We sell airframe kits to small drone builders and university labs, who add their own motors, speed controllers, propellers, flight controller and battery. They keep asking for a six-rotor frame that folds for the car. It has to measure 675 mm between opposite motors, take 12 inch propellers, and fold without tools or loose parts into a case 380 x 320 x 370 mm inside (bare frame). Folded, it should still stand on its own legs. They also want to see at a glance which end is the front.

Plan for 3.3 kg all up and landings at 3 g. Each rotor pulls up to 12 N. Up to 1.5 kg gets strapped under the hub and 300 g of instruments on top, both with 20 mm straps. People will grab a locked arm, so it should take 30 N downward at the motor. Motors bolt on with M3 screws on 16 to 25 mm circles, and their wires should run inside the arms. The flight controller weighs up to 38 g and must be shielded from rotor shake at 70 to 130 Hz. Our customers' weight budget leaves 855 g for the bare frame.

Include power distribution for three to six cell packs with an XT60 plug: 60 A steady, 75 A for ten seconds, 5 V for the controller and accessories, and 12 V for a camera on four cells or more. Keep the usual 45 mm square mounting holes, so people can swap in their own board. The frame gets flown off wet grass and left in hot cars. We expect about 400 a year. It's a mid-priced kit, so cost matters, but a hinge that works loose would hurt us more. How you make it and who supplies it is up to you.

## Design

**What the brief turns into**

- Rotor thrust: 12 N at 231 mm from a hinge is 2.8 N m upward.
- A hand: 30 N at the same place is 6.9 N m downward. This is the latch's worst case.
- Landing: 3.3 kg x 9.81 x 3 = 97 N, so I use 100 N, or 50 N a leg.
- Propellers: neighbouring motors stand 337.5 mm apart and a 12 inch disc is 305 mm, which leaves about 33 mm at the mounts.

**Folding and standing**

1. **The arms fold down, like an umbrella.** Folding them level loses. With each arm turned square to its hinge, 108 mm out, the tips still span 2 x √(108² + 269²) = 580 mm. Turned further, each arm runs into the next hinge. Plug-in arms mean loose parts and wires to unplug.

2. **The folded arms set the leg length.** An arm hanging plumb reaches 269 mm below a pivot that stands 280 mm over the floor, so its tip clears the ground by 10 mm. That takes 245 mm leg tubes. The legs splay 17°, which widens the track from 146 mm at the roots to 297 mm. In return, the two side arms stop on the legs' tees at 83° instead of hanging plumb at 95°.

**A hinge that cannot shake loose**

3. **Thrust bears on solid metal.** The locked arm rises 5°, and its socket butts against the ends of two cheeks. At the top of the contact, 7.7 mm over the pivot, that is 2,770 / 7.7 = 360 N. The latch carries only downward loads.

4. **The latch is a sprung wedge.** A cross pin with a brass sleeve slides over two tails on the socket. A plain pin in a hole would need play to enter, and the motor, 231 mm out against the pin's 12.4 mm, would magnify that play about nineteen times. The 7° wedge takes up play and, greased, should hold itself. The spring gives 0.85 N/mm x 8.4 mm = 7 N at home and 11 N released. Two knobs pull the pin 4.8 mm inward. Raising the arm pushes the pin aside until it snaps home.

5. **The latch pin is hardened.** The hand's 6.9 N m on a 6.8 mm lever puts 1 kN on the sleeve. With 510 N a side on 3.35 mm, the 2.97 mm pin sees about 660 MPa. Annealed 420 stainless would bend, so it is hardened to about 45 HRC and ground.

6. **Base and socket are aluminium 6061.** The base is milled, the socket turned and then milled. The six bases are also the hub's only spacers, 26 mm high.

**Arms and motor mounts**

7. **The arms are bought carbon tubes, 16 x 14 x 185 mm.** Thrust gives 12 x 203 x 8 / 1,331 = 15 MPa at the socket's mouth and 0.36 mm of bending in the tube. Aluminium tube of the same size is as stiff, but weighs about 10 g more per arm.

8. **Nothing may let a motor lean.** A fitted M2.5 cross bolt in 2.55 mm holes fixes the tube in its socket. At the other end a key in the mount lies in a notch of the tube, so the motor stays upright even if the clamp slackens.

9. **The mounts are moulded in PA6-GF30.** At 2,400 a year one mould serves all, and the front pair is moulded in red. The motor plate's slots accept M3 screws on circles of 16 to 28 mm.

**Hub plates and landing gear**

10. **The plates are 1.5 mm G10 laminate, routed.** Aluminium would add nearly half to their mass. Carbon sheet is stiffer and would save an estimated 40 g, but it conducts, and the power board sits 3 mm over the bottom plate. The battery plate, loaded at its middle by 1.5 kg at 3 g, sees 44 x 90 / 4 / 19.5 = 51 MPa.

11. **The legs are carbon tubes in moulded joints.** A landing bends a leg to 20 MPa and the 10 x 9 mm skid to 25 x 94 x 5 / 169 = 70 MPa. The leg block, leg socket and tee are PA6-GF30, which stands a hot car better than printed PLA. Foam sleeves meet the ground.

**Power and the controller's seat**

12. **One four-layer board spreads the battery's power** to six pairs of pads, with current shunts and three converters. The main rail has no fuse, because a blown one would drop the craft. A cable tie through the board takes the plug's pull.

13. **Four hollow silicone balls carry the controller plate.** At an estimated 0.75 N/mm each under 45 g (controller and plate), it rings at √(3,000 / 0.045) / 2π = 41 Hz, under the rotors' 70 Hz.

14. **The wires stay inside.** They run from the pads through a channel in each base, between the socket's lugs (8 mm apart, with the pivot across the gap) and into the tube's 14 mm bore.

**Making**

- Routed: bottom, top, deck, battery, motor and controller plates.
- Milled: hinge bases. Turned: sockets, pivots, latch pins, sleeves, knobs, standoffs.
- Moulded: mounts, leg blocks, leg sockets, tees; dampers in silicone.
- Others: latch springs are coiled, skid sleeves are cut from foam tube and turned, and the power board is etched and reflowed.
- Bought: carbon tubes cut to length, with the arm and leg tubes drilled and the arm tubes notched; screws, nuts, spacers, XT60 plug and its silicone wires, cable tie. The stick-on weights have still to be added to the model.

**Assembly and service**

1. Build each arm aside: spring, socket and pivot, then sleeve, pin and knobs, then tube, mount and motor plate.
2. Set the six arms on the bottom plate and screw them from below. This comes before the legs, whose blocks cover some of these screws.
3. Build and bolt on the legs.
4. Fit the lower standoffs, power board and lead, then the dampers, controller plate and battery plate.
5. Screw the deck's standoffs to the top plate from below, close the hub with it, then fit the deck. The knobs and every screw without a lock nut get thread locker.

The buyer solders the speed controllers' wires before the controller plate goes on. One bolt and nut release an arm tube. The controller plate is 62 mm wide over its ears and the top opening 54 mm, so it does not lift straight out; the sure way to change it is to take off the top plate.

**Check against the brief**

- 675 mm and 12 inch propellers: met.
- Folded size 380 x 320 x 370 mm: met, about 337 x 282 x 336 mm.
- Stands folded: met, with 10 mm under the tips. No tools or loose parts: met.
- Front visible: met, by the red mounts.
- 855 g: **missed**. The estimate is 957 g; carbon plates would still leave it over. Question to the buyer: may the frame weigh 957 g, with 102 g less battery or instruments to stay at 3.3 kg?
- 12 N of thrust: met on stress in the tube, at 15 of its 600 MPa; the pressure of the 360 N on the cheeks' ends is still to be worked out. An arm with its motor is estimated to ring at 46 to 51 Hz, under the rotors' range; to be tested.
- 30 N by hand: to be tested. The pin holds, since steel of 45 HRC yields above 1,000 MPa. The pivot's bending at its threaded end comes to about 330 MPa on a cautious lever, near the yield of brass, so the pivot is made of hardened 420 stainless, like the latch pin, which bears twice that stress. The strip over each latch slot may see 220 MPa of the aluminium's 275.
- 3 g landing: to be tested. The bottom plate beside the leg blocks is the weak place, at an estimated 170 MPa when landing with drift.
- 1.5 kg below: the battery plate holds, at 51 MPa of the laminate's 300 or so; the bottom plate that it hangs from is to be tested with the landing. 300 g above: met, 13 MPa in the same laminate. 20 mm straps: met, by slots 52 mm long.
- Motor circles, wires in the arms, 45 mm holes: met. But a buyer's own board lacks the ears that carry the dampers, so the controller then needs another seat, which isn't drawn yet.
- Controller shielded from 70 to 130 Hz: to be tested. Alone, a controller under about 23 g would ring above 50 Hz, and 70 Hz would come through undiminished. So the box is to hold six stick-on zinc weights of 5 g, not in the model yet, to lay under a light controller until both together weigh 33 to 38 g. Steel ones could disturb its compass. With the plate that is at least 40 g, which rings at √(3,000 / 0.040) / 2π = 44 Hz and lets 1 / ((70 / 44)² - 1) = 65% of a 70 Hz shake through.
- 60 A, and 75 A for ten seconds: to be tested, since the plug is sold for 60 A and its wires will run hot. They are 12 AWG, whose 3.3 mm² of copper makes over a third less heat than the 2.1 of 14 AWG. 5 V and 12 V outputs: provided, to be tested on packs of three to six cells (12 V from four).
- A hinge that stays tight: to be tested by shaking.
- Hot car and wet grass: to be tested. The power board lies open, so it needs a waterproof coating, which has yet to be specified.
- Cost at 400 a year: not costed. The moulds are the risk.

One habit to teach: lower a fitted arm by hand. Dropped with its motor on, it is estimated to hit its stop close to what the socket's heel can take. A habit doesn't settle that: the stop needs a cushion or a broader heel, sized before release.

design.py (build123d, millimetres) builds the pieces and their assembly, and ends with product, the parts list, where each made piece names the folder of its shop programs. Its other words: bodies: what moves as one, the first standing still; joins: how the copies of a body hold; joints: a tree, each at 0 in the pose drawn; after: joints that move first; holds_by: the pair that keeps a setting, or hand, or load; stops: copies that meet at the end of a range; springs: their two ends; cables: drawn only; order: each copy with the way it comes from, and how far; show: about six seconds of the product at work; in_place: wound, tied or threaded where it sits; carries: the load of its use; yearly: how many are made in a year; spec: the ratings, loads, sizes and flows of such a product; tools: tool points with their payload; tolerances: datums, sizes and fits that matter, by piece. Part 1 of 2:

FILE: design.py
"""Folding carbon hexacopter frame, 675 mm: six latched umbrella hinges, T legs and a power board."""

from math import cos, radians, sin, sqrt, tan

from build123d import *


# ---- Layout: x along the side arms, the red front pair toward -y
WHEELBASE = 675
ARMS = 6
RED_ARMS = (5, 6)
SIDE_ARMS = (1, 4)
DIHEDRAL = 5                    # the locked arms rise outward
FOLD = 90 + DIHEDRAL            # from locked to hanging plumb
SIDE_FOLD = 83.3                # the side arms come to rest on the tees
SPLAY = 17                      # legs, from upright
DRAFT = 1

# ---- Screws: clearance holes, tap drills, nut pockets across flats
CLEAR = {2: 2.2, 2.5: 2.8, 3: 3.2}
PITCH = {2: 0.4, 2.5: 0.45, 3: 0.5}
NUT = {2: (4, 1.6), 2.5: (5, 2), 3: (5.5, 2.4)}
NUT_PLAY = 0.15
DRILL_POINT = 118

# ---- Tubes: stock roll-wrapped 3K twill carbon in epoxy, 70 GPa and 600 MPa, which the supplier cuts to length and drills
TUBE_D, TUBE_WALL = 16, 1
ARM_TUBE, LEG_TUBE = 185, 245
SKID_D, SKID_WALL, SKID_TUBE = 10, 0.5, 280

LAMINATE = "G10 laminate"
PLATE = 1.5
CORNER = 1.5                    # inside corners of routed windows

# ---- Hub
HUB_APOTHEM, HUB_CORNER, HUB_GAP = 100, 5, 26
NOTCH_HALF, NOTCH_EDGE, NOTCH_FLOOR = 17, 94, 92
HINGE_SCREW_R, HINGE_SCREW_Y = (71, 91), 9
OPENING, OPENING_CORNER = (54, 96), 3
TOP_WINDOW, TOP_WINDOW_R, TOP_WINDOW_ANGLE = (13, 9), 67, 30
BOTTOM_WINDOW, BOTTOM_WINDOW_R, BOTTOM_WINDOW_ANGLE = (19, 14), 63, 36
RHOMB, RHOMB_Y = (26, 19), 45
SPARE_HOLE_X, SPARE_HOLE_Y, MAST_HOLE_Y = 44, 61, (65, 81)
DECK_HOLES, DECK_LIFT = (36, 110), 35           # M3 x 35 posts
DECK_EAR, DECK_EAR_FROM, DECK_WAIST, DECK_WAIST_TO, DECK_END, DECK_CORNER = 33, 45, 28.5, 41, 65, 6
TRAY_HOLES, TRAY_DROP = (45, 90), 13
TRAY_HALF, TRAY_END, TRAY_NOTCH, TRAY_EAR = 29, 52, 46, 17
STRAP_SLOT, DECK_SLOT_X, TRAY_SLOT_X = (52, 3), 21.5, 23
STANDOFF_D = 5
STANDOFF_THREAD, STANDOFF_DRILL = 7, 9
EDGE = 0.3                      # chamfers and lead-ins

# ---- Hinge base, about its pivot: x outward, z up
PIVOT_R, PIVOT_RISE, PIVOT_D = 108, 9.5, 4
BASE_BACK, BASE_FRONT, BASE_WIDTH = -40.5, -13.5, 23
BASE_TOP, BASE_BOTTOM = HUB_GAP - PIVOT_RISE, -PIVOT_RISE
SHOULDER = 4.5                  # pivot to the cheeks' end and underside, the two stops
CHEEK_TOP, CHEEK_OUT, CHEEK_IN = 13.5, 10.5, 7.5
CHEEK_NOSE, BASE_FILLET = 5, 2.2
FORK_BACK, FORK_LEAD_IN = -15.5, 0.4
CHEEK_HOLE_D, CHEEK_HOLE_Z = 2, 8
CHANNEL_WIDTH, CHANNEL_TOP = 11, 4.5            # way for the wires
WINDOW_X, WINDOW_SIZE, WINDOW_DEPTH = -27, (12, 20), 7
BASE_THREAD, BASE_DRILL = 5.5, 7.5

# ---- Latch: at home the pin stands under the rim of the top plate. Pin, sleeve, slots, tails and pivot are packed with lithium grease, friction 0.1 to 0.15
LATCH_X, LATCH_Z, LATCH_TRAVEL = -8, 9.5, 4.8
WEDGE = 7                       # slope of the tails under the sleeve; greased, the latch locks itself up to 9 degrees
LATCH_BITE, LATCH_TAKE_UP = 3, 3    # the tails' flat behind home and the slot's length past it: each takes up 0.37 of height, in making or wear
LATCH_D, LATCH_PLAY, LATCH_SLOT = 3, 0.03, 3.05
SLEEVE_D, SLEEVE_LENGTH, SLEEVE_SEAT = 5, 14.6, (4.4, 4.2)
SLEEVE_RIB = (5.6, 1.2)         # stands in the spring's mouth, and keeps that end on the sleeve as it rolls
KNOB_D, KNOB_LENGTH, KNOB_RECESS, KNOB_GROOVE = 8, 9, (5, 1.5), (7, 1)
KNOB_COLLAR, KNOB_FLOAT = (4.5, 1.8), 0.2                           # the collars guide the pin between the cheeks
KNOB_PILOT, LATCH_THREAD, LATCH_RELIEF = 4.5, 4.8, (1.8, 1.5)       # the pin's body carries the knob, which screws on against its shoulder
KNOB_FROM, KNOB_END = CHEEK_OUT + KNOB_FLOAT, KNOB_COLLAR[1] + KNOB_LENGTH
LATCH_SHOULDER, LATCH_LEAD_IN = KNOB_FROM + KNOB_PILOT, (2.75, 0.5)   # the lead-in leaves a shoulder for the knob
SPRING_D, SPRING_WIRE, SPRING_COILS, SPRING_FREE = 4, 0.5, 15, 27   # 7 N at home, 11 N released
SPRING_BORE, SPRING_SEAT = 4.5, -29
SPRING_MOUTH = SPRING_D - 2 * SPRING_WIRE
SPRING_FITTED = round(LATCH_X - sqrt(SLEEVE_RIB[0] ** 2 - SPRING_MOUTH ** 2) / 2 - SPRING_SEAT, 1)
PIVOT_PLAY, PIVOT_HEAD, PIVOT_THREAD, PIVOT_DRILL = 0.04, (5.6, 1), 7, 9

# ---- Hinge socket, about its pivot: x along the arm
TUBE_RISE = 2                   # the tube's axis over the pivot
SOCKET_D, SOCKET_BEAD, SOCKET_WAY = 18.5, 19.5, 12
SOCKET_BORE = TUBE_D            # H7: the h9 tube slides in, and the arm bolt springs the socket shut on it
SOCKET_WAY_FROM, SOCKET_COLLAR, SOCKET_SEAT, SOCKET_BOLT, SOCKET_BEAD_FROM, SOCKET_MOUTH = 7, 9, 10, 16, 25, 28
ARM_BOLT_HOLE = 2.55            # the bolt is a fitted cross pin in socket and tube, which holds the arm's roll to 0.35 degrees
HEEL_DROP, HEEL_CORNER = 10, 2.5    # the collar is square below the tube's axis, where the folded arm lands on the cheeks
LUG_OUT, LUG_IN, LUG_GAP_END, LUG_BOTTOM = CHEEK_IN - 0.1, 4, 8, -4.2
RAMP_FOOT, RAMP_ROUND, TAIL_ROUND, TAIL_CREST = -5.3, 3, 0.4, -2
TAIL_SLOPE = radians(WEDGE - DIHEDRAL)
TAIL_X = LATCH_X * cos(radians(DIHEDRAL)) + LATCH_Z * sin(radians(DIHEDRAL)) + SLEEVE_D / 2 * sin(TAIL_SLOPE)     # where the sleeve bears
TAIL_Z = LATCH_Z * cos(radians(DIHEDRAL)) - LATCH_X * sin(radians(DIHEDRAL)) - SLEEVE_D / 2 * cos(TAIL_SLOPE)
TAIL_TIP = TAIL_X - LATCH_BITE - 1.5 * TAIL_ROUND
TAIL_TOP = TAIL_Z + (TAIL_CREST - TAIL_X) * tan(TAIL_SLOPE)

# ---- Motor housing, about the tube's axis under the motor: x outward
CLAMP_BACK, CLAMP_FRONT = -69, -36
CLAMP_HALF, CLAMP_HIGH, CLAMP_FLAT, CLAMP_SIDE = 10.2, 10.2, 4.4, 4.4
SLIT, SLIT_END = 1, -39
CLAMP_SCREW_X, CLAMP_SCREW_Y, EAR_HIGH, EAR_R, NUT_EAR_R, NUT_SEAT = (-65, -44), 11, 4.5, 3.3, 3.9, 3.2
JAW_LIP, JAW_LIP_HIGH, HEAD_ROOM = 11.8, 2.5, 2.7
PILOT_X, FACET_RECESS, FACET_DEPTH = -53, (-58.5, -50.5), 0.7       # the pilot holes of housing and tube line up when the tube is home
KEY_WIDTH, KEY_LENGTH, KEY_PLAY = 3, 4, 0.1     # a key in the bore and a notch in the tube's end hold the motor upright, to 0.4 degrees
RIM, FLOOR_TOP, PLATE_SEAT, SEAT_FRONT = 4.5, -2.7, 3, 28
HOUSING_PLAN = [(-38, 9), (-32.5, 21), (-14, 21), (-12, 20.4), (15, 20.4), (17, 21), (30, 21), (38.5, 12)]
HOUSING_SIDE = [(-40, CLAMP_HIGH), (-36, CLAMP_HIGH), (-25, RIM), (29, RIM), (40, 3)]
HOUSING_ARCH = [(22, -7.5), (22, 5.4), (CLAMP_FLAT, CLAMP_HIGH), (-CLAMP_FLAT, CLAMP_HIGH), (-22, 5.4), (-22, -7.5), (-CLAMP_FLAT, -CLAMP_HIGH), (CLAMP_FLAT, -CLAMP_HIGH)]
RIM_DIPS, RIM_RAMP = ((-12, 15), (26, 40)), 2.5     # along the waist and round the nose the rim falls to the plate's seat
HOUSING_ROOM = [(-34, 7.5), (-26.5, 12.4), (-20, 12.4), (-16.5, 18.2), (16.5, 18.2), (20, 12.4), (26, 12.4), (27.5, 18.2), (29.2, 18.2), (36, 11)]
SHOULDER_POCKET = [(-34.2, 11), (-27.6, 15.2), (-27.6, 19), (-31, 19)]
FLOOR_FROM, FLOOR_TO = -21, 24
LATTICE_PITCH, LATTICE_RHOMB, LATTICE_SIDE = 14, (9.4, 16), [(-4.6, 12.4), (0, 4.4), (4.6, 12.4)]
TIE_SLOT, TIE_SLOT_PITCH = (6, 1.8), (18, 32)
CLAW, CLAW_TIP, CLAW_TAPER = [(32.8, 17.7), (38.2, 12), (36.2, 11.2), (31.4, 16.3)], -8.5, 9
CLAW_SLOPE, WAIST_BEVEL = (31, 36), 1.4
MOTOR_SCREWS, MOTOR_NUT_SEAT = (45, 33), -2.3
MOTOR_PLATE, MOTOR_NOTCH, MOTOR_CORNER = (52, 38), [(21, 8.5), (26, 13.5)], 2.5
MOTOR_BORE, MOTOR_SLOT = 9, (8, 14)             # takes M3 motors on 16 x 19 and 19 x 25 patterns
MOTOR_S = (WHEELBASE / 2 - PIVOT_R + (TUBE_RISE + RIM) * sin(radians(DIHEDRAL))) / cos(radians(DIHEDRAL))
TUBE_STOP = SOCKET_SEAT + ARM_TUBE - MOTOR_S

# ---- Landing gear
LEG_ROOT = 73
BLOCK_X, BLOCK_WIDTH, BLOCK_HIGH, BLOCK_CORNER = (54, 97), 55, 8, 4
BLOCK_LENGTH, BLOCK_MIDDLE = BLOCK_X[1] - BLOCK_X[0], (sum(BLOCK_X) / 2 - LEG_ROOT, 0)
BLOCK_BOLT_X, BLOCK_BOLT_Y = (66, 91), 22.5
BLOCK_HEAD_POCKET, BLOCK_NUT_DEPTH, BLOCK_BOLT_HOLE = (5.4, 3), 4, 3.4
BLOCK_WALL, BLOCK_RIB, BLOCK_BOSS_D = 2.5, 1.5, 8.8                       # cored out from the side that lies on the bottom plate
BLOCK_CORE_CORNER, BLOCK_ROOT = 0.9, 0.7
FLANGE, FLANGE_HIGH, FLANGE_CORNER, FLANGE_SCREWS = 36, 4.5, 3, 26
GATE_LAND = 2                                                             # on the flange's inner edge, parallel to the leg
LEG_BOLT, LEG_MOUTH = 22, 28                                              # along the leg, from the block
LEG_SEAT, LEG_WAY = 4, 13                                                 # the tube's stop
LEG_BOSS_D, LEG_BORE = (23, 20.5), 16.1
LEG_EAR_D, LEG_EAR_HALF, LEG_EAR_SEAT, LEG_HEAD_D, LEG_RIB = 9, 12.5, 10.2, 6, 2
TEE_SEAT = 10                                                             # the leg's stop
TEE_TOP, TEE_LEG_D, TEE_COLLAR, TEE_COLLAR_FROM = 30, 19, 20.5, 24
TEE_SKID_D, TEE_LENGTH = 14, 35
TEE_EAR_Y, TEE_EAR_Z, TEE_EAR_R, TEE_EAR_HALF, TEE_HEAD_D = 10.4, 27, 2.6, 4, 4.8
TEE_BOLT_Z, TEE_BOLT_SEAT, TEE_NUT_PLAY = 7.1, 6.5, 0.05                  # the long bolt, between leg and skid
FOAM_D, FOAM_LENGTH, FOAM_GRIP, FOAM_EDGE, FOAM_OVERHANG = 26, 59, 1, 1, 1
FOAM_GROOVES, FOAM_GROOVE, FOAM_GROOVE_PITCH = 3, (22, 3), 15

# ---- Power board and controller seat
BOARD, BOARD_SIZE, BOARD_HOLES, BOARD_LIFT, SPACER_D = 1.6, (56, 88), 45, 3, 6    # the usual 45 mm square of power boards
DAMPER_PITCH, DAMPER_HOLE, DAMPER_GAP = (50, 80), 5, 8
DAMPER_HEAD, DAMPER_BELLY = (8.5, 1), 11
DAMPER_WAIST, DAMPER_WALL = 6.2, 0.6    # 40 Shore A, 0.75 N/mm each: a 38 g controller rings at 41 Hz upright and 20 Hz across, under the rotors' 70 to 130
BOARD_EAR, BOARD_EAR_ROOT, BOARD_FILLET = 12, (19, 27), 3
SEAT_SIZE, SEAT_EAR_ROOT = (44, 66), (15, 27)
SEAT_WINDOW, SEAT_SLOT, SEAT_SLOT_Y = [(12, 8.5), (18.5, 4)], (24, 5), 26.5
SEAT_CORNER_WINDOW = [(12, 15), (18.5, 10), (18.5, 25)]
LEAD_D, LEAD_PITCH, LEAD_PAD_Y = 4.5, 7.2, 31                             # 12 AWG silicone wire, soldered flat on its pads
LEAD_TIE_Y, LEAD_TIE_SLOT = 40, (3.2, 1.6)                                # a cable tie through the board takes the plug's pull
CABLE_TIE, CABLE_TIE_HEAD = (2.5, 1), (4.5, 4.5, 3.5)
LEAD_ARCH_Y, LEAD_ARCH = 68, 7
XT60, XT60_CHAMFER, XT60_MOUTH, XT60_PIN = (15.5, 8.1, 16), 2.5, 8, 3.5   # male XT60 plug
XT60_GRIP, XT60_GRIP_Z, XT60_GRIP_PITCH = (9, 1, 0.4), 4, 1.8
PLUG_Y, PLUG_DROP, PLUG_TILT = 124, 14, 38

# ---- Heights over the floor
SKID_Z = FOAM_D / 2
LEG_LENGTH = TEE_SEAT + LEG_TUBE + LEG_SEAT
HALF_TRACK = LEG_ROOT + LEG_LENGTH * sin(radians(SPLAY))
BLOCK_Z = SKID_Z + LEG_LENGTH * cos(radians(SPLAY))
BOTTOM_Z = BLOCK_Z + BLOCK_HIGH
HUB_FLOOR = BOTTOM_Z + PLATE
PIVOT_Z = HUB_FLOOR + PIVOT_RISE
TOP_Z = HUB_FLOOR + HUB_GAP
DECK_Z = TOP_Z + PLATE + DECK_LIFT
TRAY_Z = BOTTOM_Z - TRAY_DROP - PLATE
BOARD_Z = HUB_FLOOR + BOARD_LIFT
SEAT_Z = BOARD_Z + BOARD + DAMPER_GAP

ON_FLOOR = (Align.CENTER, Align.CENTER, Align.MIN)
HANGING = (Align.CENTER, Align.CENTER, Align.MAX)


# ---------------------------------------------------------------- outlines and patterns
def corners(x_pitch, y_pitch):
    """The four places of a rectangular pattern."""
    return [(sx * x_pitch / 2, sy * y_pitch / 2) for sx in (-1, 1) for sy in (-1, 1)]


def about_x(half):
    """An outline from its upper half, given from left to right; anticlockwise."""
    return [(x, -y) for x, y in half] + half[::-1]


def about_both(quarter):
    """An outline from its first quarter, given anticlockwise."""
    half = quarter + [(-x, y) for x, y in quarter[::-1]]
    return half + [(-x, -y) for x, y in half]


def turned(point, angle):
    c, s = cos(radians(angle)), sin(radians(angle))
    return point[0] * c - point[1] * s, point[0] * s + point[1] * c


def tap_drill(d):
    return d - PITCH[d]


def drill_tip(d):
    return d / 2 / tan(radians(DRILL_POINT / 2))


def tapped_hole(d, thread, drilled):
    """A blind tapped hole from z = 0 downward, with the drill's point."""
    core = tap_drill(d)
    with BuildPart(mode=Mode.PRIVATE) as hole:
        with BuildSketch(Plane.XZ):
            Polygon((0, 0), (0, -drilled - drill_tip(core)), (core / 2, -drilled), (core / 2, -thread), (d / 2, -thread), (d / 2, 0), align=None)
        revolve(axis=Axis.Z)
    return hole.part


HINGE_HOLES = [(r - PIVOT_R, side * HINGE_SCREW_Y) for r in HINGE_SCREW_R for side in (-1, 1)]
HUB_HOLES = [turned((x + PIVOT_R, y), 360 / ARMS * k) for k in range(ARMS) for x, y in HINGE_HOLES]
BLOCK_HOLES = [(x, side * BLOCK_BOLT_Y) for x in BLOCK_BOLT_X for side in (-1, 1)]
SHOULDER_POCKETS = (SHOULDER_POCKET, [(x, -y) for x, y in SHOULDER_POCKET[::-1]])
CLAMP_HOLES = [(x, side * CLAMP_SCREW_Y) for x in CLAMP_SCREW_X for side in (-1, 1)]


# ---------------------------------------------------------------- plates
def hub_outline(scooped):
    """Twelve sides, with a shallow notch fore and aft, whose floor is scooped or straight."""
    with BuildSketch(mode=Mode.PRIVATE) as outline:
        RegularPolygon(HUB_APOTHEM, 2 * ARMS, major_radius=False, rotation=90 / ARMS)
        peak = HUB_APOTHEM * tan(radians(90 / ARMS))
        with BuildLine() as notch:
            Polyline((NOTCH_HALF, NOTCH_EDGE), (peak, HUB_APOTHEM), (0, HUB_APOTHEM + peak), (-peak, HUB_APOTHEM), (-NOTCH_HALF, NOTCH_EDGE))
            if scooped:
                ThreePointArc((-NOTCH_HALF, NOTCH_EDGE), (0, NOTCH_FLOOR), (NOTCH_HALF, NOTCH_EDGE))
            else:
                Line((-NOTCH_HALF, NOTCH_EDGE), (NOTCH_HALF, NOTCH_EDGE))
        scoop = make_face(mode=Mode.SUBTRACT)
        mirror(scoop, Plane.XZ, mode=Mode.SUBTRACT)
        fillet(outline.vertices(), HUB_CORNER)
        with Locations(*HUB_HOLES):
            Circle(CLEAR[2.5] / 2, mode=Mode.SUBTRACT)
        with GridLocations(2 * SPARE_HOLE_X, 0, 2, 1):
            Circle(CLEAR[3] / 2, mode=Mode.SUBTRACT)
    return outline.sketch


def wire_windows(radius, angle):
    return [Location((*turned((radius, 0), a), 0), (0, 0, a)) for a in (angle, 180 - angle, 180 + angle, -angle)]


def make_top_plate():
    outline = hub_outline(scooped=False)
    with BuildPart() as plate:
        with BuildSketch():
            add(outline)
            RectangleRounded(*OPENING, OPENING_CORNER, mode=Mode.SUBTRACT)
            with Locations(*wire_windows(TOP_WINDOW_R, TOP_WINDOW_ANGLE)):
                RectangleRounded(*TOP_WINDOW, CORNER, mode=Mode.SUBTRACT)
            with Locations(*corners(*DECK_HOLES), *[(0, side * y) for y in MAST_HOLE_Y for side in (-1, 1)]):
                Circle(CLEAR[3] / 2, mode=Mode.SUBTRACT)
        extrude(amount=PLATE)
    return plate.part


def rhomb(length, width, corner=0):
    with BuildSketch(mode=Mode.PRIVATE) as shape:
        Polygon((length / 2, 0), (0, width / 2), (-length / 2, 0), (0, -width / 2), align=None)
        if corner:
            fillet(shape.vertices(), corner)
    return shape.sketch


def make_bottom_plate():
    outline, window = hub_outline(scooped=True), rhomb(*RHOMB, CORNER)
    with BuildPart() as plate:
        with BuildSketch():
            add(outline)
            with Locations(*wire_windows(BOTTOM_WINDOW_R, BOTTOM_WINDOW_ANGLE)):
                RectangleRounded(*BOTTOM_WINDOW, CORNER, mode=Mode.SUBTRACT)
            with GridLocations(0, 2 * RHOMB_Y, 1, 2):
                add(window, mode=Mode.SUBTRACT)
            with Locations(*corners(*TRAY_HOLES), *corners(BOARD_HOLES, BOARD_HOLES), *[(side * x, y) for x, y in BLOCK_HOLES for side in (-1, 1)]):
                Circle(CLEAR[3] / 2, mode=Mode.SUBTRACT)
            with GridLocations(0, 2 * SPARE_HOLE_Y, 1, 2):
                Circle(CLEAR[3] / 2, mode=Mode.SUBTRACT)
        extrude(amount=PLATE)
    return plate.part


def make_deck():
    with BuildPart() as plate:
        with BuildSketch() as outline:
            Polygon(*about_both([(DECK_WAIST, DECK_WAIST_TO), (DECK_EAR, DECK_EAR_FROM), (DECK_EAR, DECK_END)]), align=None)
            fillet(outline.vertices(), DECK_CORNER)
            with GridLocations(2 * DECK_SLOT_X, 0, 2, 1):
                SlotOverall(*STRAP_SLOT, rotation=90, mode=Mode.SUBTRACT)
            with Locations(*corners(*DECK_HOLES)):
                Circle(CLEAR[3] / 2, mode=Mode.SUBTRACT)
        extrude(amount=PLATE)
    return plate.part


def make_battery_plate():
    ear = TRAY_END - TRAY_NOTCH
    with BuildPart() as plate:
        with BuildSketch() as outline:
            Polygon(*about_both([(TRAY_HALF, TRAY_END), (TRAY_EAR + ear / 2, TRAY_END), (TRAY_EAR - ear / 2, TRAY_NOTCH)]), align=None)
            fillet(outline.vertices(), HUB_CORNER)
            with GridLocations(2 * TRAY_SLOT_X, 0, 2, 1):
                SlotOverall(*STRAP_SLOT, rotation=90, mode=Mode.SUBTRACT)
            with Locations(*corners(*TRAY_HOLES)):
                Circle(CLEAR[3] / 2, mode=Mode.SUBTRACT)
        extrude(amount=PLATE)
    return plate.part


def make_motor_plate():
    inner, outer = MOTOR_SLOT
    with BuildPart() as plate:
        with BuildSketch() as outline:
            Polygon(*about_both(MOTOR_NOTCH + [(MOTOR_PLATE[0] / 2, MOTOR_PLATE[1] / 2)]), align=None)
            fillet(outline.vertices(), MOTOR_CORNER)
            Circle(MOTOR_BORE / 2, mode=Mode.SUBTRACT)
            with PolarLocations((inner + outer) / 2, 4, start_angle=45):
                SlotCenterToCenter(outer - inner, CLEAR[3], mode=Mode.SUBTRACT)
            with Locations(*corners(*MOTOR_SCREWS)):
                Circle(CLEAR[2.5] / 2, mode=Mode.SUBTRACT)
        extrude(amount=PLATE)
    return plate.part


def eared_outline(size, root):
    """A board with an ear and a hole for each damper."""
    with BuildSketch(mode=Mode.PRIVATE) as outline:
        Rectangle(*size)
        for start, end in zip(corners(2 * root[0], 2 * root[1]), corners(*DAMPER_PITCH)):
            middle = ((start[0] + end[0]) / 2, (start[1] + end[1]) / 2)
            SlotCenterPoint(middle, end, BOARD_EAR)
        on_edge = lambda v: abs(abs(v.X) - size[0] / 2) < 1e-4 or abs(abs(v.Y) - size[1] / 2) < 1e-4
        fillet([v for v in outline.vertices() if on_edge(v)], BOARD_FILLET)
        with Locations(*corners(*DAMPER_PITCH)):
            Circle(DAMPER_HOLE / 2, mode=Mode.SUBTRACT)
    return outline.sketch


def make_power_board():
    outline = eared_outline(BOARD_SIZE, BOARD_EAR_ROOT)
    with BuildPart() as board:
        with BuildSketch():
            add(outline)
            with Locations(*corners(BOARD_HOLES, BOARD_HOLES)):
                Circle(CLEAR[3] / 2, mode=Mode.SUBTRACT)
            # slots for the battery lead's cable tie
            with Locations((0, LEAD_TIE_Y)), GridLocations(LEAD_PITCH + LEAD_D + LEAD_TIE_SLOT[1], 0, 2, 1):
                SlotOverall(*LEAD_TIE_SLOT, rotation=90, mode=Mode.SUBTRACT)
        extrude(amount=BOARD)
    return board.part


def make_controller_plate():
    outline = eared_outline(SEAT_SIZE, SEAT_EAR_ROOT)
    with BuildPart() as plate:
        with BuildSketch():
            add(outline)
            with GridLocations(0, 2 * SEAT_SLOT_Y, 1, 2):
                SlotOverall(*SEAT_SLOT, mode=Mode.SUBTRACT)
        extrude(amount=PLATE)
        with BuildSketch() as windows:
            Polygon(*about_x(SEAT_WINDOW), align=None)
            Polygon(*SEAT_CORNER_WINDOW, align=None)
            Polygon(*[(x, -y) for x, y in SEAT_CORNER_WINDOW[::-1]], align=None)
            fillet(windows.vertices(), CORNER)
            mirror(about=Plane.YZ)
        extrude(amount=PLATE, dir=(0, 0, 1), mode=Mode.SUBTRACT)
    return plate.part


def damper_hollow(past=0):
    """The room in the damper: the ball less its wall, and a bore that is open below and shut by the upper button."""
    bulge = (DAMPER_BELLY - DAMPER_WAIST) / 2
    radius = (DAMPER_GAP ** 2 / 4 + bulge ** 2) / (2 * bulge)
    low, high = -BOARD - DAMPER_HEAD[1] - past, DAMPER_GAP + PLATE
    with BuildPart(mode=Mode.PRIVATE) as hollow:
        with BuildSketch(Plane.XZ):
            with Locations((DAMPER_BELLY / 2 - radius, DAMPER_GAP / 2)):
                Circle(radius - DAMPER_WALL)
            with Locations((0, DAMPER_GAP / 2)):
                Rectangle(DAMPER_BELLY, DAMPER_GAP - 2 * DAMPER_WALL, mode=Mode.INTERSECT)
            with Locations((0, low)):
                Rectangle(DAMPER_HOLE / 2 - DAMPER_WALL, high - low, align=(Align.MIN, Align.MIN))
            split(bisect_by=Plane.YZ)
        revolve(axis=Axis.Z)
    return hollow.part


def damper_outside():
    """A ball with a neck and a button at each end; z = 0 is the board's top."""
    head, lip = DAMPER_HEAD[0] / 2, DAMPER_HEAD[1]
    neck, waist = DAMPER_HOLE / 2, DAMPER_WAIST / 2
    low, high = -BOARD, DAMPER_GAP + PLATE
    with BuildPart(mode=Mode.PRIVATE) as outside:
        with BuildSketch(Plane.XZ) as section:
            with BuildLine():
                Polyline((waist, DAMPER_GAP), (neck, DAMPER_GAP), (neck, high), (head, high), (head, high + lip), (0, high + lip),
                         (0, low - lip), (head, low - lip), (head, low), (neck, low), (neck, 0), (waist, 0))
                ThreePointArc((waist, 0), (DAMPER_BELLY / 2, DAMPER_GAP / 2), (waist, DAMPER_GAP))
            make_face()
            fillet([v for v in section.vertices() if abs(v.X - head) < 1e-6 and not low - 0.1 < v.Y < high + 0.1], lip / 2)
        revolve(axis=Axis.Z)
    return outside.part


def make_damper():
    """Thin-walled silicone ball."""
    outside, hollow = damper_outside(), damper_hollow()
    with BuildPart() as damper:
        add(outside)
        add(hollow, mode=Mode.SUBTRACT)
    return damper.part


def standoff(length):
    """Knurled post with a female M3 thread at each end."""
    hole = tapped_hole(3, STANDOFF_THREAD, STANDOFF_DRILL)
    with BuildPart() as post:
        Cylinder(STANDOFF_D / 2, length, align=ON_FLOOR)
        chamfer(post.edges().filter_by(GeomType.CIRCLE), EDGE)
        if length > 2 * STANDOFF_DRILL:
            with Locations(Pos(0, 0, length), Rot(180, 0, 0)):
                add(hole, mode=Mode.SUBTRACT)
        else:
            Cylinder(3 / 2, length, align=ON_FLOOR, mode=Mode.SUBTRACT)
    return post.part


def make_long_standoff():
    return standoff(DECK_LIFT)


def make_short_standoff():
    return standoff(TRAY_DROP)


# ---------------------------------------------------------------- hinge
def cheek_end(z):
    """The cheeks' end leans back by the dihedral."""
    return (SHOULDER - z * sin(radians(DIHEDRAL))) / cos(radians(DIHEDRAL))


def base_profile():
    """Side outline of the hinge base."""
    nose, brow = (cheek_end(-SHOULDER), -SHOULDER), (cheek_end(CHEEK_TOP), CHEEK_TOP)
    with BuildSketch(mode=Mode.PRIVATE) as profile:
        Polygon((BASE_BACK, BASE_BOTTOM), (BASE_FRONT, BASE_BOTTOM), (BASE_FRONT, -SHOULDER), nose, brow,
                (BASE_FRONT, CHEEK_TOP), (BASE_FRONT, BASE_TOP), (BASE_BACK, BASE_TOP), align=None)
        at = lambda *points: [profile.vertices().sort_by_distance((*p, 0))[0] for p in points]
        fillet(at(nose), CHEEK_NOSE)
        fillet(at(brow, (BASE_FRONT, -SHOULDER), (BASE_FRONT, CHEEK_TOP)), BASE_FILLET)
    return profile.sketch


def base_window():
    with BuildSketch(mode=Mode.PRIVATE) as window:
        with Locations((WINDOW_X, (BASE_TOP + BASE_BOTTOM) / 2)):
            RectangleRounded(*WINDOW_SIZE, BASE_FILLET)
    return window.sketch


def latch_slot():
    with BuildSketch(mode=Mode.PRIVATE) as slot:
        with Locations((LATCH_X + (LATCH_TAKE_UP - LATCH_TRAVEL) / 2, LATCH_Z)):
            SlotCenterToCenter(LATCH_TRAVEL + LATCH_TAKE_UP - (LATCH_SLOT - LATCH_D + LATCH_PLAY), LATCH_SLOT)
    return slot.sketch


def make_hinge_base():
    profile, window, slot = base_profile(), base_window(), latch_slot()
    hole = tapped_hole(2.5, BASE_THREAD, BASE_DRILL)
    half, reach = BASE_WIDTH / 2, 2 * SHOULDER
    with BuildPart() as base:
        with BuildSketch(Plane.XZ):
            add(profile)
            add(slot, mode=Mode.SUBTRACT)
            Circle(PIVOT_D / 2, mode=Mode.SUBTRACT)
            with Locations((0, CHEEK_HOLE_Z)):
                Circle(CHEEK_HOLE_D / 2, mode=Mode.SUBTRACT)
        extrude(amount=half, both=True)
        # the cheeks stand back from the sides; a window in each side saves weight
        for side in (-1, 1):
            with Locations((FORK_BACK, side * (half + CHEEK_OUT) / 2, BASE_BOTTOM)):
                Box(reach - FORK_BACK, half - CHEEK_OUT, HUB_GAP, align=(Align.MIN, Align.CENTER, Align.MIN), mode=Mode.SUBTRACT)
            with BuildSketch(Plane.XZ.offset(side * half)):
                add(window)
            extrude(amount=-side * WINDOW_DEPTH, mode=Mode.SUBTRACT)
        # fork between the cheeks
        with BuildSketch(Plane.XY.offset(BASE_BOTTOM)):
            with Locations((FORK_BACK, 0)):
                Rectangle(reach - FORK_BACK, 2 * CHEEK_IN, align=(Align.MIN, Align.CENTER))
        extrude(amount=HUB_GAP, mode=Mode.SUBTRACT)
        # wire channel along the underside
        with Locations((BASE_BACK, 0, BASE_BOTTOM)):
            Box(BASE_FRONT - BASE_BACK, CHANNEL_WIDTH, CHANNEL_TOP - BASE_BOTTOM, align=(Align.MIN, Align.CENTER, Align.MIN), mode=Mode.SUBTRACT)
        # bore of the latch spring
        with BuildSketch(Plane.YZ.offset(SPRING_SEAT)):
            with Locations((0, LATCH_Z)):
                Circle(SPRING_BORE / 2)
        extrude(amount=FORK_BACK - SPRING_SEAT, mode=Mode.SUBTRACT)
        # lead-ins: pivot bore, latch slot, spring bore and the fork's mouth
        mouths = [wire for face in base.faces().filter_by(Plane.XZ) if abs(abs(face.center().Y) - CHEEK_OUT) < 1e-6
                  for wire in face.inner_wires() if wire.bounding_box().size.Z > CHEEK_HOLE_D + EDGE]
        mouths += [wire for face in base.faces().filter_by(Plane.YZ) if abs(face.center().X - FORK_BACK) < 1e-6 for wire in face.inner_wires()]
        chamfer([edge for wire in mouths for edge in wire.edges()], EDGE)
        with BuildSketch(Plane.XY.rotated((0, -DIHEDRAL, 0))):
            with Locations((SHOULDER, 0)), GridLocations(0, 2 * CHEEK_IN, 1, 2):
                RegularPolygon(FORK_LEAD_IN, 4)
        extrude(amount=BASE_TOP, both=True, mode=Mode.SUBTRACT)
        with Locations(*[Pos(x, y, BASE_TOP) for x, y in HINGE_HOLES], *[Pos(x, y, BASE_BOTTOM) * Rot(180, 0, 0) for x, y in HINGE_HOLES]):
            add(hole, mode=Mode.SUBTRACT)
    return base.part


def lug_profile():
    """Side outline of a lug: its tail is the wedge under the latch sleeve, and its back is the ramp that pushes the latch aside."""
    tip = (TAIL_TIP, TAIL_Z + (TAIL_TIP - TAIL_X) * tan(TAIL_SLOPE))
    with BuildSketch(mode=Mode.PRIVATE) as profile:
        Polygon((RAMP_FOOT, LUG_BOTTOM), (SHOULDER, LUG_BOTTOM), (SHOULDER, TAIL_TOP), (TAIL_CREST, TAIL_TOP), tip, align=None)
        fillet(profile.vertices().sort_by(Axis.X)[1], RAMP_ROUND)
        fillet(profile.vertices().sort_by(Axis.X)[0], TAIL_ROUND)
    return profile.sketch


def collar_outline():
    """The socket's collar about the tube's axis: round above, square below."""
    half = SOCKET_BEAD / 2
    with BuildSketch(mode=Mode.PRIVATE) as outline:
        with BuildLine():
            Polyline((-half, 0), (-half, -HEEL_DROP), (half, -HEEL_DROP), (half, 0))
            ThreePointArc((half, 0), (0, half), (-half, 0))
        make_face()
        fillet(outline.vertices().group_by(Axis.Y)[0], HEEL_CORNER)
    return outline.sketch


def make_hinge_socket():
    profile, collar = lug_profile(), collar_outline()
    bead, wall, bore, way = SOCKET_BEAD / 2, SOCKET_D / 2, SOCKET_BORE / 2, SOCKET_WAY / 2
    step = bead - wall
    with BuildPart() as socket:
        with BuildSketch(Plane((SHOULDER, 0, TUBE_RISE), (0, 1, 0), (1, 0, 0))):
            add(collar)
        extrude(amount=SOCKET_COLLAR - SHOULDER)
        with BuildSketch(Plane.XY.offset(TUBE_RISE)):
            Polygon((SOCKET_COLLAR, 0), (SOCKET_MOUTH, 0), (SOCKET_MOUTH, bead - EDGE), (SOCKET_MOUTH - EDGE, bead), (SOCKET_BEAD_FROM, bead),
                    (SOCKET_BEAD_FROM - 2 * step, wall), (SOCKET_COLLAR + step, wall), (SOCKET_COLLAR, bead), align=None)
        revolve(axis=Axis((0, 0, TUBE_RISE), (1, 0, 0)))
        # the tube's seat, and the way for the wires behind it
        with BuildSketch(Plane.XY.offset(TUBE_RISE)):
            Polygon((SOCKET_WAY_FROM, 0), (SOCKET_MOUTH, 0), (SOCKET_MOUTH, bore + EDGE), (SOCKET_MOUTH - EDGE, bore), (SOCKET_SEAT, bore),
                    (SOCKET_SEAT, way), (SOCKET_WAY_FROM, way), align=None)
        revolve(axis=Axis((0, 0, TUBE_RISE), (1, 0, 0)), mode=Mode.SUBTRACT)
        with BuildSketch(Plane.XZ):
            add(profile)
            Circle(PIVOT_D / 2, mode=Mode.SUBTRACT)
        extrude(amount=LUG_OUT, both=True)
        chamfer([edge for edge in socket.edges().filter_by(GeomType.CIRCLE) if abs(edge.radius - PIVOT_D / 2) < 1e-6], EDGE)
        # the gap between the lugs lets the wires into the bore
        with Locations((LUG_GAP_END, 0, TUBE_RISE)):
            Box(LUG_GAP_END - TAIL_TIP, 2 * LUG_IN, 2 * SOCKET_BEAD, align=(Align.MAX, Align.CENTER, Align.CENTER), mode=Mode.SUBTRACT)
        with Locations((SOCKET_BOLT, 0, TUBE_RISE)):
            Cylinder(ARM_BOLT_HOLE / 2, SOCKET_BEAD, mode=Mode.SUBTRACT)
    return socket.part


def make_pivot():
    """Binding post: z = 0 is the head's seat."""
    hole = tapped_hole(2.5, PIVOT_THREAD, PIVOT_DRILL)
    with BuildPart() as pivot:
        Cylinder(PIVOT_HEAD[0] / 2, PIVOT_HEAD[1], align=HANGING)
        Cylinder((PIVOT_D - PIVOT_PLAY) / 2, 2 * CHEEK_OUT, align=ON_FLOOR)
        rims = pivot.edges().filter_by(GeomType.CIRCLE).group_by(Axis.Z)
        chamfer(rims[0] + rims[-1], EDGE)
        with Locations((0, 0, 2 * CHEEK_OUT)):
            add(hole, mode=Mode.SUBTRACT)
    return pivot.part


def make_latch_pin():
    body, relief, thread = (LATCH_D - LATCH_PLAY) / 2, LATCH_RELIEF[0] / 2, 2.5 / 2
    start, tip = LATCH_SHOULDER + LATCH_RELIEF[1], LATCH_SHOULDER + LATCH_THREAD
    end = [(body, LATCH_SHOULDER - LATCH_LEAD_IN[1]), (LATCH_LEAD_IN[0] / 2, LATCH_SHOULDER), (relief, LATCH_SHOULDER), (relief, start),
           (thread, start), (thread, tip - EDGE), (thread - EDGE, tip), (0, tip)]
    with BuildPart() as pin:
        with BuildSketch(Plane.XZ):
            Polygon(*[(r, -z) for r, z in end[::-1]], *end, align=None)
        revolve(axis=Axis.Z)
    return pin.part


def make_latch_sleeve():
    with BuildPart() as sleeve:
        Cylinder(SLEEVE_D / 2, SLEEVE_LENGTH)
        # seat for the spring's end: a groove with a rib in its middle
        with BuildSketch(Plane.XZ):
            with Locations((SLEEVE_SEAT[0] / 2, 0)):
                Rectangle(SLEEVE_D, SLEEVE_SEAT[1], align=(Align.MIN, Align.CENTER))
        revolve(axis=Axis.Z, mode=Mode.SUBTRACT)
        Cylinder(SLEEVE_RIB[0] / 2, SLEEVE_RIB[1])
        Hole(LATCH_D / 2)
        rims = sleeve.edges().filter_by(GeomType.CIRCLE)
        ends = rims.group_by(Axis.Z)
        chamfer(ends[0] + ends[-1] + rims.group_by(SortBy.RADIUS)[-1], EDGE)
    return sleeve.part


def make_knob():
    """z = 0 is the collar's face."""
    collar, start = KNOB_COLLAR
    with BuildPart() as knob:
        with Locations((0, 0, start)):
            Cylinder(KNOB_D / 2, KNOB_LENGTH, align=ON_FLOOR)
        chamfer(knob.edges().filter_by(GeomType.CIRCLE), 2 * EDGE)
        Cylinder(collar / 2, start, align=ON_FLOOR)
        with BuildSketch(Plane.XZ):
            with Locations((KNOB_GROOVE[0] / 2, start + KNOB_LENGTH / 2)):
                Rectangle(KNOB_D, KNOB_GROOVE[1], align=(Align.MIN, Align.CENTER))
        revolve(axis=Axis.Z, mode=Mode.SUBTRACT)
        with Locations((0, 0, KNOB_END)):
            CounterBoreHole(2.5 / 2, KNOB_RECESS[0] / 2, KNOB_RECESS[1])
        Cylinder(LATCH_D / 2, KNOB_PILOT, align=ON_FLOOR, mode=Mode.SUBTRACT)
        chamfer(knob.faces().sort_by(Axis.Z)[0].inner_wires()[0].edges(), EDGE)
    return knob.part


def ring(outside, bore, length):
    with BuildPart() as part:
        with BuildSketch():
            Circle(outside / 2)
            Circle(bore / 2, mode=Mode.SUBTRACT)
        extrude(amount=length)
    return part.part


def make_latch_spring():
    """The room that the coils take with the latch at home."""
    return ring(SPRING_D, SPRING_MOUTH, SPRING_FITTED)


# ---------------------------------------------------------------- arm
ARM_TUBE_HOLES = ((SOCKET_BOLT - SOCKET_SEAT, ARM_BOLT_HOLE), (ARM_TUBE - TUBE_STOP + PILOT_X, CLEAR[2]))
LEG_TUBE_HOLE = LEG_TUBE + LEG_SEAT - LEG_BOLT


def make_arm_tube():
    """Sold ground to 16 h9, which leaves up to 0.06 in the socket; ordered with the bolt's hole and the key's notch in one plane."""
    with BuildPart() as tube:
        with BuildSketch(Plane.YZ):
            Circle(TUBE_D / 2)
            Circle(TUBE_D / 2 - TUBE_WALL, mode=Mode.SUBTRACT)
        extrude(amount=ARM_TUBE)
        for x, d in ARM_TUBE_HOLES:
            with Locations((x, 0, 0)):
                Cylinder(d / 2, 2 * TUBE_D, mode=Mode.SUBTRACT)
        # notch for the housing's key, in the upper wall
        with BuildSketch(), Locations((ARM_TUBE, 0)):
            SlotOverall(2 * KEY_LENGTH, KEY_WIDTH)
        extrude(amount=TUBE_D, mode=Mode.SUBTRACT)
    return tube.part


def housing_rooms():
    """The tray and the two shoulder pockets, from the floor upward."""
    with BuildPart(mode=Mode.PRIVATE) as rooms:
        for outline in (about_x(HOUSING_ROOM), *SHOULDER_POCKETS):
            with BuildSketch(Plane.XY.offset(FLOOR_TOP)):
                Polygon(*outline, align=None)
            extrude(amount=2 * CLAMP_HIGH, taper=-DRAFT)
    return rooms.part


def housing_bore(past=0):
    """The tube's seat, the lip that it stops on, its key and the slit between the jaws."""
    with BuildPart(mode=Mode.PRIVATE) as bore:
        with BuildSketch(Plane.XY):
            Polygon((CLAMP_BACK - past - EDGE, 0), (TUBE_STOP, 0), (TUBE_STOP, TUBE_D / 2), (CLAMP_BACK + 2 * EDGE, TUBE_D / 2),
                    (CLAMP_BACK, TUBE_D / 2 + 2 * EDGE), (CLAMP_BACK - past - EDGE, TUBE_D / 2 + 2 * EDGE), align=None)
        revolve(axis=Axis.X)
        with BuildSketch(), Locations((TUBE_STOP, 0)):
            SlotOverall(2 * (KEY_LENGTH - EDGE), KEY_WIDTH - KEY_PLAY)
        extrude(amount=TUBE_D, mode=Mode.SUBTRACT)
        with BuildSketch(Plane.YZ.offset(CLAMP_BACK)):
            Circle(TUBE_D / 2 - TUBE_WALL)
        extrude(amount=HOUSING_ROOM[0][0] + EDGE - CLAMP_BACK)
        with Locations((SLIT_END, 0, 0)):
            Box(SLIT_END - CLAMP_BACK + past + EDGE, 2 * (CLAMP_SCREW_Y + NUT_EAR_R + EDGE), SLIT, align=(Align.MAX, Align.CENTER, Align.CENTER))
    return bore.part

def make_motor_housing():
    rooms, bore, window = housing_rooms(), housing_bore(), rhomb(*LATTICE_RHOMB)
    lean = tan(radians(DRAFT))
    with BuildPart() as housing:
        # tray, drafted from the tube's plane, with a sloping shoulder and an arch over the bore
        with BuildSketch():
            Polygon(*about_x(HOUSING_PLAN), align=None)
        extrude(amount=CLAMP_HIGH, both=True, taper=DRAFT)
        with BuildSketch(Plane.XZ):
            Polygon(*about_x(HOUSING_SIDE), align=None)
        extrude(amount=MOTOR_PLATE[1], both=True, mode=Mode.INTERSECT)
        with BuildSketch(Plane.YZ):
            Polygon(*HOUSING_ARCH, align=None)
        extrude(amount=MOTOR_PLATE[0], both=True, mode=Mode.INTERSECT)
        # eight-sided clamp with a lip along each jaw
        quarter = [(JAW_LIP, 0), (JAW_LIP - JAW_LIP_HIGH * lean, JAW_LIP_HIGH), (CLAMP_HALF, JAW_LIP_HIGH), (CLAMP_HALF - (CLAMP_SIDE - JAW_LIP_HIGH) * lean, CLAMP_SIDE), (CLAMP_FLAT, CLAMP_HIGH)]
        half = quarter + [(-y, z) for y, z in quarter[::-1]]
        with BuildSketch(Plane.YZ.offset(CLAMP_BACK)):
            Polygon(*half, *[(-y, -z) for y, z in half[1:-1]], align=None)
        extrude(amount=CLAMP_FRONT - CLAMP_BACK)
        for side in (-1, 1):
            with BuildSketch(Plane.XZ):
                Polygon((CLAMP_BACK, 0), (CLAMP_BACK + CLAMP_HIGH * lean, side * CLAMP_HIGH), (CLAMP_BACK, side * CLAMP_HIGH), align=None)
            extrude(amount=2 * JAW_LIP, both=True, mode=Mode.SUBTRACT)
        # a shallow recess in each slanted face
        slant = (CLAMP_HALF + CLAMP_SIDE) / sqrt(2)
        with BuildSketch(Plane.YZ.offset(FACET_RECESS[0])):
            with PolarLocations(slant - FACET_DEPTH, 4, start_angle=45):
                Rectangle(CLAMP_SIDE, 2 * CLAMP_HALF, align=(Align.MIN, Align.CENTER))
            with GridLocations(0, CLAMP_HIGH + CLAMP_SIDE, 1, 2):
                Rectangle(4 * CLAMP_HALF, CLAMP_HIGH - CLAMP_SIDE + 2 * FACET_DEPTH, mode=Mode.INTERSECT)
        extrude(amount=FACET_RECESS[1] - FACET_RECESS[0], mode=Mode.SUBTRACT)
        # ears of the clamp screws, heads above and nuts below
        with Locations(*CLAMP_HOLES):
            Cone(EAR_R, EAR_R - EAR_HIGH * lean, EAR_HIGH, align=ON_FLOOR)
            Cone(NUT_EAR_R - (EAR_HIGH + SLIT) * lean, NUT_EAR_R, EAR_HIGH + SLIT, align=HANGING)
        with Locations(*[(x, y, EAR_HIGH) for x, y in CLAMP_HOLES]):
            Cone(HEAD_ROOM, HEAD_ROOM + CLAMP_HIGH * lean, CLAMP_HIGH, align=ON_FLOOR, mode=Mode.SUBTRACT)
        for seat, places in ((-NUT_SEAT, CLAMP_HOLES), (MOTOR_NUT_SEAT, corners(*MOTOR_SCREWS))):
            for place in places:
                with BuildSketch(Plane.XY.offset(seat)):
                    with Locations(place):
                        RegularPolygon((NUT[2.5][0] + NUT_PLAY) / 2, 6, major_radius=False)
                extrude(amount=-CLAMP_HIGH, taper=-DRAFT, mode=Mode.SUBTRACT)
        # two claws under the nose
        for outline in (CLAW[::-1], [(x, -y) for x, y in CLAW]):
            with BuildSketch(Plane.XY.offset(FLOOR_TOP)):
                Polygon(*outline, align=None)
            extrude(amount=CLAW_TIP - FLOOR_TOP, taper=CLAW_TAPER)
        with BuildSketch(Plane.XZ):
            Polygon((CLAW_SLOPE[0], -RIM), (CLAW_SLOPE[0], CLAW_TIP), (CLAW_SLOPE[1], CLAW_TIP), align=None)
        extrude(amount=MOTOR_PLATE[1], both=True, mode=Mode.SUBTRACT)
        # the waist's lower edges are bevelled
        (start, waist), (end, _) = HOUSING_PLAN[3:5]
        with BuildSketch(Plane.YZ.offset(start)):
            with GridLocations(2 * waist, 0, 2, 1), Locations((0, -RIM)):
                RegularPolygon(WAIST_BEVEL, 4)
        extrude(amount=end - start, mode=Mode.SUBTRACT)
        add(rooms, mode=Mode.SUBTRACT)
        for outline in SHOULDER_POCKETS:
            with BuildSketch(Plane.XY.offset(-RIM)):
                Polygon(*outline, align=None)
            extrude(amount=-CLAMP_HIGH, taper=-DRAFT, mode=Mode.SUBTRACT)
        # the floor is open at both ends
        for limit, reach in ((FLOOR_FROM, Align.MAX), (FLOOR_TO, Align.MIN)):
            with BuildSketch(Plane.XY.offset(FLOOR_TOP)):
                Polygon(*about_x(HOUSING_ROOM), align=None)
                with Locations((limit, 0)):
                    Rectangle(*MOTOR_PLATE, align=(reach, Align.CENTER), mode=Mode.INTERSECT)
            extrude(amount=-CLAMP_HIGH, taper=-DRAFT, mode=Mode.SUBTRACT)
        # lattice and cable tie slots
        with BuildSketch(Plane.XY.offset(FLOOR_TOP)):
            with GridLocations(LATTICE_PITCH, 0, 3, 1):
                add(window)
            with GridLocations(LATTICE_PITCH, 0, 2, 1):
                Polygon(*LATTICE_SIDE, align=None)
                Polygon(*[(x, -y) for x, y in LATTICE_SIDE[::-1]], align=None)
            with Locations(*corners(*TIE_SLOT_PITCH)):
                Rectangle(*TIE_SLOT)
        extrude(amount=-RIM - FLOOR_TOP, mode=Mode.SUBTRACT)
        # the motor plate lies flush with the rim, and its edge shows where the rim dips
        with BuildSketch(Plane.XY.offset(PLATE_SEAT)):
            with Locations((-(MOTOR_PLATE[0] + EDGE) / 2, 0)):
                Rectangle(SEAT_FRONT + (MOTOR_PLATE[0] + EDGE) / 2, MOTOR_PLATE[1] + EDGE, align=(Align.MIN, Align.CENTER))
        extrude(amount=CLAMP_HIGH, taper=-DRAFT, mode=Mode.SUBTRACT)
        with BuildSketch(Plane.XZ):
            for start, end in RIM_DIPS:
                Polygon((start - RIM_RAMP, RIM), (start, PLATE_SEAT), (end, PLATE_SEAT), (end + RIM_RAMP, RIM), align=None)
        extrude(amount=MOTOR_PLATE[1], both=True, mode=Mode.SUBTRACT)
        add(bore, mode=Mode.SUBTRACT)
        with Locations(*CLAMP_HOLES, *corners(*MOTOR_SCREWS)):
            Cylinder(CLEAR[2.5] / 2, 2 * CLAMP_HIGH, mode=Mode.SUBTRACT)
        with Locations((PILOT_X, 0)):
            Cylinder(CLEAR[2] / 2, 2 * CLAMP_HIGH, mode=Mode.SUBTRACT)
    return housing.part


# ---------------------------------------------------------------- landing gear
def leg_block_outside():
    """The block before it is cored out."""
    with BuildPart(mode=Mode.PRIVATE) as outside:
        with BuildSketch(Plane.XY.offset(BLOCK_HIGH)), Locations(BLOCK_MIDDLE):
            RectangleRounded(BLOCK_LENGTH, BLOCK_WIDTH, BLOCK_CORNER)
        extrude(amount=-BLOCK_HIGH, taper=DRAFT)    # the sides have draft
        chamfer(outside.edges().group_by(Axis.Z)[0], 2 * EDGE)
    return outside.part


def make_leg_block():
    """Moulded, with a closed underside; z = 0 is the underside, x = 0 the leg's root."""
    outside, top = leg_block_outside(), Plane.XY.offset(BLOCK_HIGH)
    bolts, nuts = [(x - LEG_ROOT, y) for x, y in BLOCK_HOLES], corners(FLANGE_SCREWS, FLANGE_SCREWS)
    with BuildPart() as block:
        add(outside)
        # cores between the rim, the bosses and the ribs; a web ties each nut's boss to its bolt's
        with BuildSketch(top) as cores:
            with Locations(BLOCK_MIDDLE):
                Rectangle(BLOCK_LENGTH - 2 * BLOCK_WALL, BLOCK_WIDTH - 2 * BLOCK_WALL)
                Rectangle(BLOCK_RIB, BLOCK_WIDTH, mode=Mode.SUBTRACT)
                with GridLocations(0, FLANGE_SCREWS / 2, 1, 3):
                    Rectangle(BLOCK_LENGTH, BLOCK_RIB, mode=Mode.SUBTRACT)
            with Locations((FLANGE_SCREWS / 2, 0)):
                Rectangle(BLOCK_RIB, FLANGE_SCREWS, mode=Mode.SUBTRACT)
            for nut, bolt in zip(nuts, bolts):
                SlotArc(Edge.make_line(nut, bolt), BLOCK_RIB, mode=Mode.SUBTRACT)
            with Locations(*nuts, *bolts):
                Circle(BLOCK_BOSS_D / 2, mode=Mode.SUBTRACT)
            fillet(cores.vertices(), BLOCK_CORE_CORNER)
        extrude(amount=BLOCK_WALL - BLOCK_HIGH, taper=DRAFT, mode=Mode.SUBTRACT)
        fillet(block.edges().filter_by_position(Axis.Z, BLOCK_WALL - EDGE, BLOCK_WALL + EDGE).filter_by(Plane.XY), BLOCK_ROOT)
        with Locations(*bolts):
            Hole(BLOCK_BOLT_HOLE / 2)
        with Locations(*nuts):
            Hole(CLEAR[2.5] / 2)
        # pockets for the flange's lock nuts, and room for the heads of the hinge screws
        with BuildSketch(top.offset(-BLOCK_NUT_DEPTH)), Locations(*nuts):
            RegularPolygon((NUT[2.5][0] + NUT_PLAY) / 2, 6, major_radius=False)
        extrude(amount=BLOCK_NUT_DEPTH, taper=-DRAFT, mode=Mode.SUBTRACT)
        with Locations(*[(x + PIVOT_R - LEG_ROOT, y, BLOCK_HIGH) for x, y in HINGE_HOLES]):
            Cylinder(BLOCK_HEAD_POCKET[0] / 2, BLOCK_HEAD_POCKET[1], align=HANGING, mode=Mode.SUBTRACT)
    return block.part


LEG_PLANE = Plane(origin=(0, 0, 0), x_dir=(cos(radians(SPLAY)), 0, sin(radians(SPLAY))), z_dir=(-sin(radians(SPLAY)), 0, cos(radians(SPLAY))))


def leg_bore(past=0):
    """The leg tube's seat in its socket, along the slanted leg."""
    with BuildPart(mode=Mode.PRIVATE) as bore:
        with BuildSketch(Plane(LEG_PLANE.origin, LEG_PLANE.x_dir, (0, -1, 0))):
            Polygon((0, LEG_SEAT), (0, -LEG_MOUTH - past - EDGE), (LEG_BORE / 2 + 2 * EDGE, -LEG_MOUTH - past - EDGE), (LEG_BORE / 2 + 2 * EDGE, -LEG_MOUTH), (LEG_BORE / 2, 2 * EDGE - LEG_MOUTH),
                    (LEG_BORE / 2, -LEG_SEAT), (LEG_WAY / 2, -LEG_SEAT), (LEG_WAY / 2 - EDGE, LEG_SEAT), align=None)
        revolve(axis=Axis((0, 0, 0), LEG_PLANE.z_dir))
    return bore.part


def leg_socket_moulding():
    """z = 0 is the face that bears on the block."""
    bore, lean, half = leg_bore(), tan(radians(DRAFT)), FLANGE / 2
    bolt = LEG_PLANE.from_local_coords((0, 0, -LEG_BOLT))
    across = Plane(bolt, LEG_PLANE.x_dir, (0, 1, 0))
    with BuildPart() as socket:
        # flange: its edges and underside are drafted both ways from the leg's plane
        with BuildSketch() as outline:
            Polygon(*about_x([(-half, half - half * lean), (0, half), (half, half - half * lean)]), align=None, rotation=90)
            fillet([v for v in outline.vertices() if abs(v.Y) > half / 2], FLANGE_CORNER)
        extrude(amount=-FLANGE_HIGH)
        for side in (-1, 1):
            with BuildSketch(Plane.YZ):
                Polygon((0, -FLANGE_HIGH), (side * FLANGE, -FLANGE_HIGH), (side * FLANGE, FLANGE * lean - FLANGE_HIGH), align=None)
            extrude(amount=FLANGE, both=True, mode=Mode.SUBTRACT)
        with BuildSketch(Plane.XZ):
            Polygon((-half, GATE_LAND - FLANGE_HIGH), (-half, -FLANGE_HIGH), (GATE_LAND * tan(radians(SPLAY)) - half, -FLANGE_HIGH), align=None)
        extrude(amount=FLANGE, both=True, mode=Mode.SUBTRACT)
        # slanted boss
        with BuildSketch(Plane(LEG_PLANE.origin, LEG_PLANE.x_dir, (0, -1, 0))):
            Polygon((0, LEG_SEAT), (0, -LEG_MOUTH), (LEG_BOSS_D[1] / 2 - EDGE, -LEG_MOUTH), (LEG_BOSS_D[1] / 2, EDGE - LEG_MOUTH), (LEG_BOSS_D[0] / 2, LEG_SEAT), align=None)
        revolve(axis=Axis((0, 0, 0), LEG_PLANE.z_dir))
        # a rib fore and aft runs from the flange to the ears of the cross bolt
        with BuildSketch(across):
            with Locations((0, -LEG_BOLT / 2)):
                Rectangle(LEG_RIB + 2 * LEG_EAR_HALF * lean, LEG_BOLT)
        extrude(amount=LEG_EAR_HALF - SLIT / 2, both=True, taper=DRAFT)
        with BuildSketch(across):
            Circle(LEG_EAR_D / 2 + LEG_EAR_HALF * lean)
        extrude(amount=LEG_EAR_HALF, both=True, taper=DRAFT)
        split(bisect_by=Plane.XY, keep=Keep.BOTTOM)
        add(bore, mode=Mode.SUBTRACT)
        with BuildSketch(across.offset(-LEG_EAR_SEAT)):
            Circle(LEG_HEAD_D / 2)
        extrude(amount=LEG_EAR_SEAT - LEG_EAR_HALF, mode=Mode.SUBTRACT)
        with BuildSketch(across.offset(LEG_EAR_SEAT)):
            RegularPolygon((NUT[3][0] + NUT_PLAY) / 2, 6, major_radius=False)
        extrude(amount=LEG_EAR_HALF - LEG_EAR_SEAT, mode=Mode.SUBTRACT)
        with BuildSketch(across):
            Circle(CLEAR[3] / 2)
        extrude(amount=LEG_EAR_HALF, both=True, mode=Mode.SUBTRACT)
    return socket.part


def make_leg_socket():
    moulding = leg_socket_moulding()
    with BuildPart() as socket:
        add(moulding)
        with Locations(*corners(FLANGE_SCREWS, FLANGE_SCREWS)):
            Cylinder(CLEAR[2.5] / 2, FLANGE_HIGH, align=HANGING, mode=Mode.SUBTRACT)
    return socket.part


def make_leg_tube():
    with BuildPart() as tube:
        with BuildSketch():
            Circle(TUBE_D / 2)
            Circle(TUBE_D / 2 - TUBE_WALL, mode=Mode.SUBTRACT)
        extrude(amount=LEG_TUBE)
        with Locations((0, 0, LEG_TUBE_HOLE)):
            Cylinder(CLEAR[3] / 2, 2 * TUBE_D, rotation=(90, 0, 0), mode=Mode.SUBTRACT)
    return tube.part


def make_skid_tube():
    with BuildPart() as tube:
        with BuildSketch(Plane.XZ):
            Circle(SKID_D / 2)
            Circle(SKID_D / 2 - SKID_WALL, mode=Mode.SUBTRACT)
        extrude(amount=SKID_TUBE / 2, both=True)
    return tube.part


def tee_leg_bore(past=0):
    """The leg's seat and the slit that runs down to the skid."""
    with BuildPart(mode=Mode.PRIVATE) as bore:
        with BuildSketch(Plane.XZ):
            Polygon((0, TEE_SEAT), (TUBE_D / 2, TEE_SEAT), (TUBE_D / 2, TEE_TOP - 2 * EDGE), (TUBE_D / 2 + 2 * EDGE, TEE_TOP), (TUBE_D / 2 + 2 * EDGE, TEE_TOP + past + EDGE), (0, TEE_TOP + past + EDGE), align=None)
        revolve(axis=Axis.Z)
        Box(SLIT, TEE_LENGTH, TEE_TOP + past + EDGE, align=ON_FLOOR)
    return bore.part


def make_tee():
    """About the skid's axis, which lies along y; the leg stands along z."""
    bore, lean = tee_leg_bore(), tan(radians(DRAFT))
    ears = [(side * TEE_EAR_Y, TEE_EAR_Z) for side in (-1, 1)]
    leg, collar, step = TEE_LEG_D / 2, TEE_COLLAR / 2, (TEE_COLLAR - TEE_LEG_D) / 2
    with BuildPart() as tee:
        Cylinder(TEE_SKID_D / 2, TEE_LENGTH, rotation=(90, 0, 0))
        chamfer(tee.edges().filter_by(GeomType.CIRCLE), 2 * EDGE)
        with BuildSketch(Plane.XZ):
            Polygon((0, 0), (TEE_SKID_D / 2 - EDGE, 0), (leg, TEE_SEAT), (leg, TEE_COLLAR_FROM - step), (collar, TEE_COLLAR_FROM), (collar, TEE_TOP - EDGE), (collar - EDGE, TEE_TOP), (0, TEE_TOP), align=None)
        revolve(axis=Axis.Z)
        for ear in ears:
            with BuildSketch(Plane.YZ):
                with Locations(ear):
                    Circle(TEE_EAR_R + TEE_EAR_HALF * lean)
            extrude(amount=TEE_EAR_HALF, both=True, taper=DRAFT)
        # seats for the heads and nuts, and the three bolt holes; the long bolt's nut lies in a hexagon
        for place, seat in (*[(ear, TEE_EAR_HALF) for ear in ears], ((0, TEE_BOLT_Z), TEE_BOLT_SEAT)):
            for side in (-1, 1):
                with BuildSketch(Plane.YZ.offset(side * seat)):
                    with Locations(place):
                        if side < 0 and place not in ears:
                            RegularPolygon((NUT[2][0] + TEE_NUT_PLAY) / 2, 6, major_radius=False, rotation=90)
                        else:
                            Circle(TEE_HEAD_D / 2)
                extrude(amount=side * collar, taper=-DRAFT, mode=Mode.SUBTRACT)
            with BuildSketch(Plane.YZ):
                with Locations(place):
                    Circle(CLEAR[2] / 2)
            extrude(amount=collar, both=True, mode=Mode.SUBTRACT)
        add(bore, mode=Mode.SUBTRACT)
        Cylinder(SKID_D / 2, TEE_LENGTH, rotation=(90, 0, 0), mode=Mode.SUBTRACT)
    return tee.part


def make_skid_sleeve():
    with BuildPart() as sleeve:
        Cylinder(FOAM_D / 2, FOAM_LENGTH, align=ON_FLOOR)
        chamfer(sleeve.edges().filter_by(GeomType.CIRCLE), FOAM_EDGE)
        with BuildSketch(Plane.XZ):
            with Locations((FOAM_GROOVE[0] / 2, FOAM_LENGTH / 2)):
                with GridLocations(0, FOAM_GROOVE_PITCH, 1, FOAM_GROOVES):
                    Rectangle(FOAM_D, FOAM_GROOVE[1], align=(Align.MIN, Align.CENTER))
        revolve(axis=Axis.Z, mode=Mode.SUBTRACT)
        Hole((SKID_D - FOAM_GRIP) / 2)
    return sleeve.part


# ---------------------------------------------------------------- bought parts
def cap_screw(d, length):
    """ISO 4762."""
    head, key = {2: (3.8, 1.5), 2.5: (4.5, 2)}[d]
    with BuildPart() as screw:
        Cylinder(head / 2, d, align=ON_FLOOR)
        chamfer(screw.edges().sort_by(Axis.Z)[-1], d / 12)
        Cylinder(d / 2, length, align=HANGING)
        with BuildSketch(Plane.XY.offset(d)):
            RegularPolygon(key / 2, 6, major_radius=False)
        extrude(amount=-0.55 * d, mode=Mode.SUBTRACT)
    return screw.part
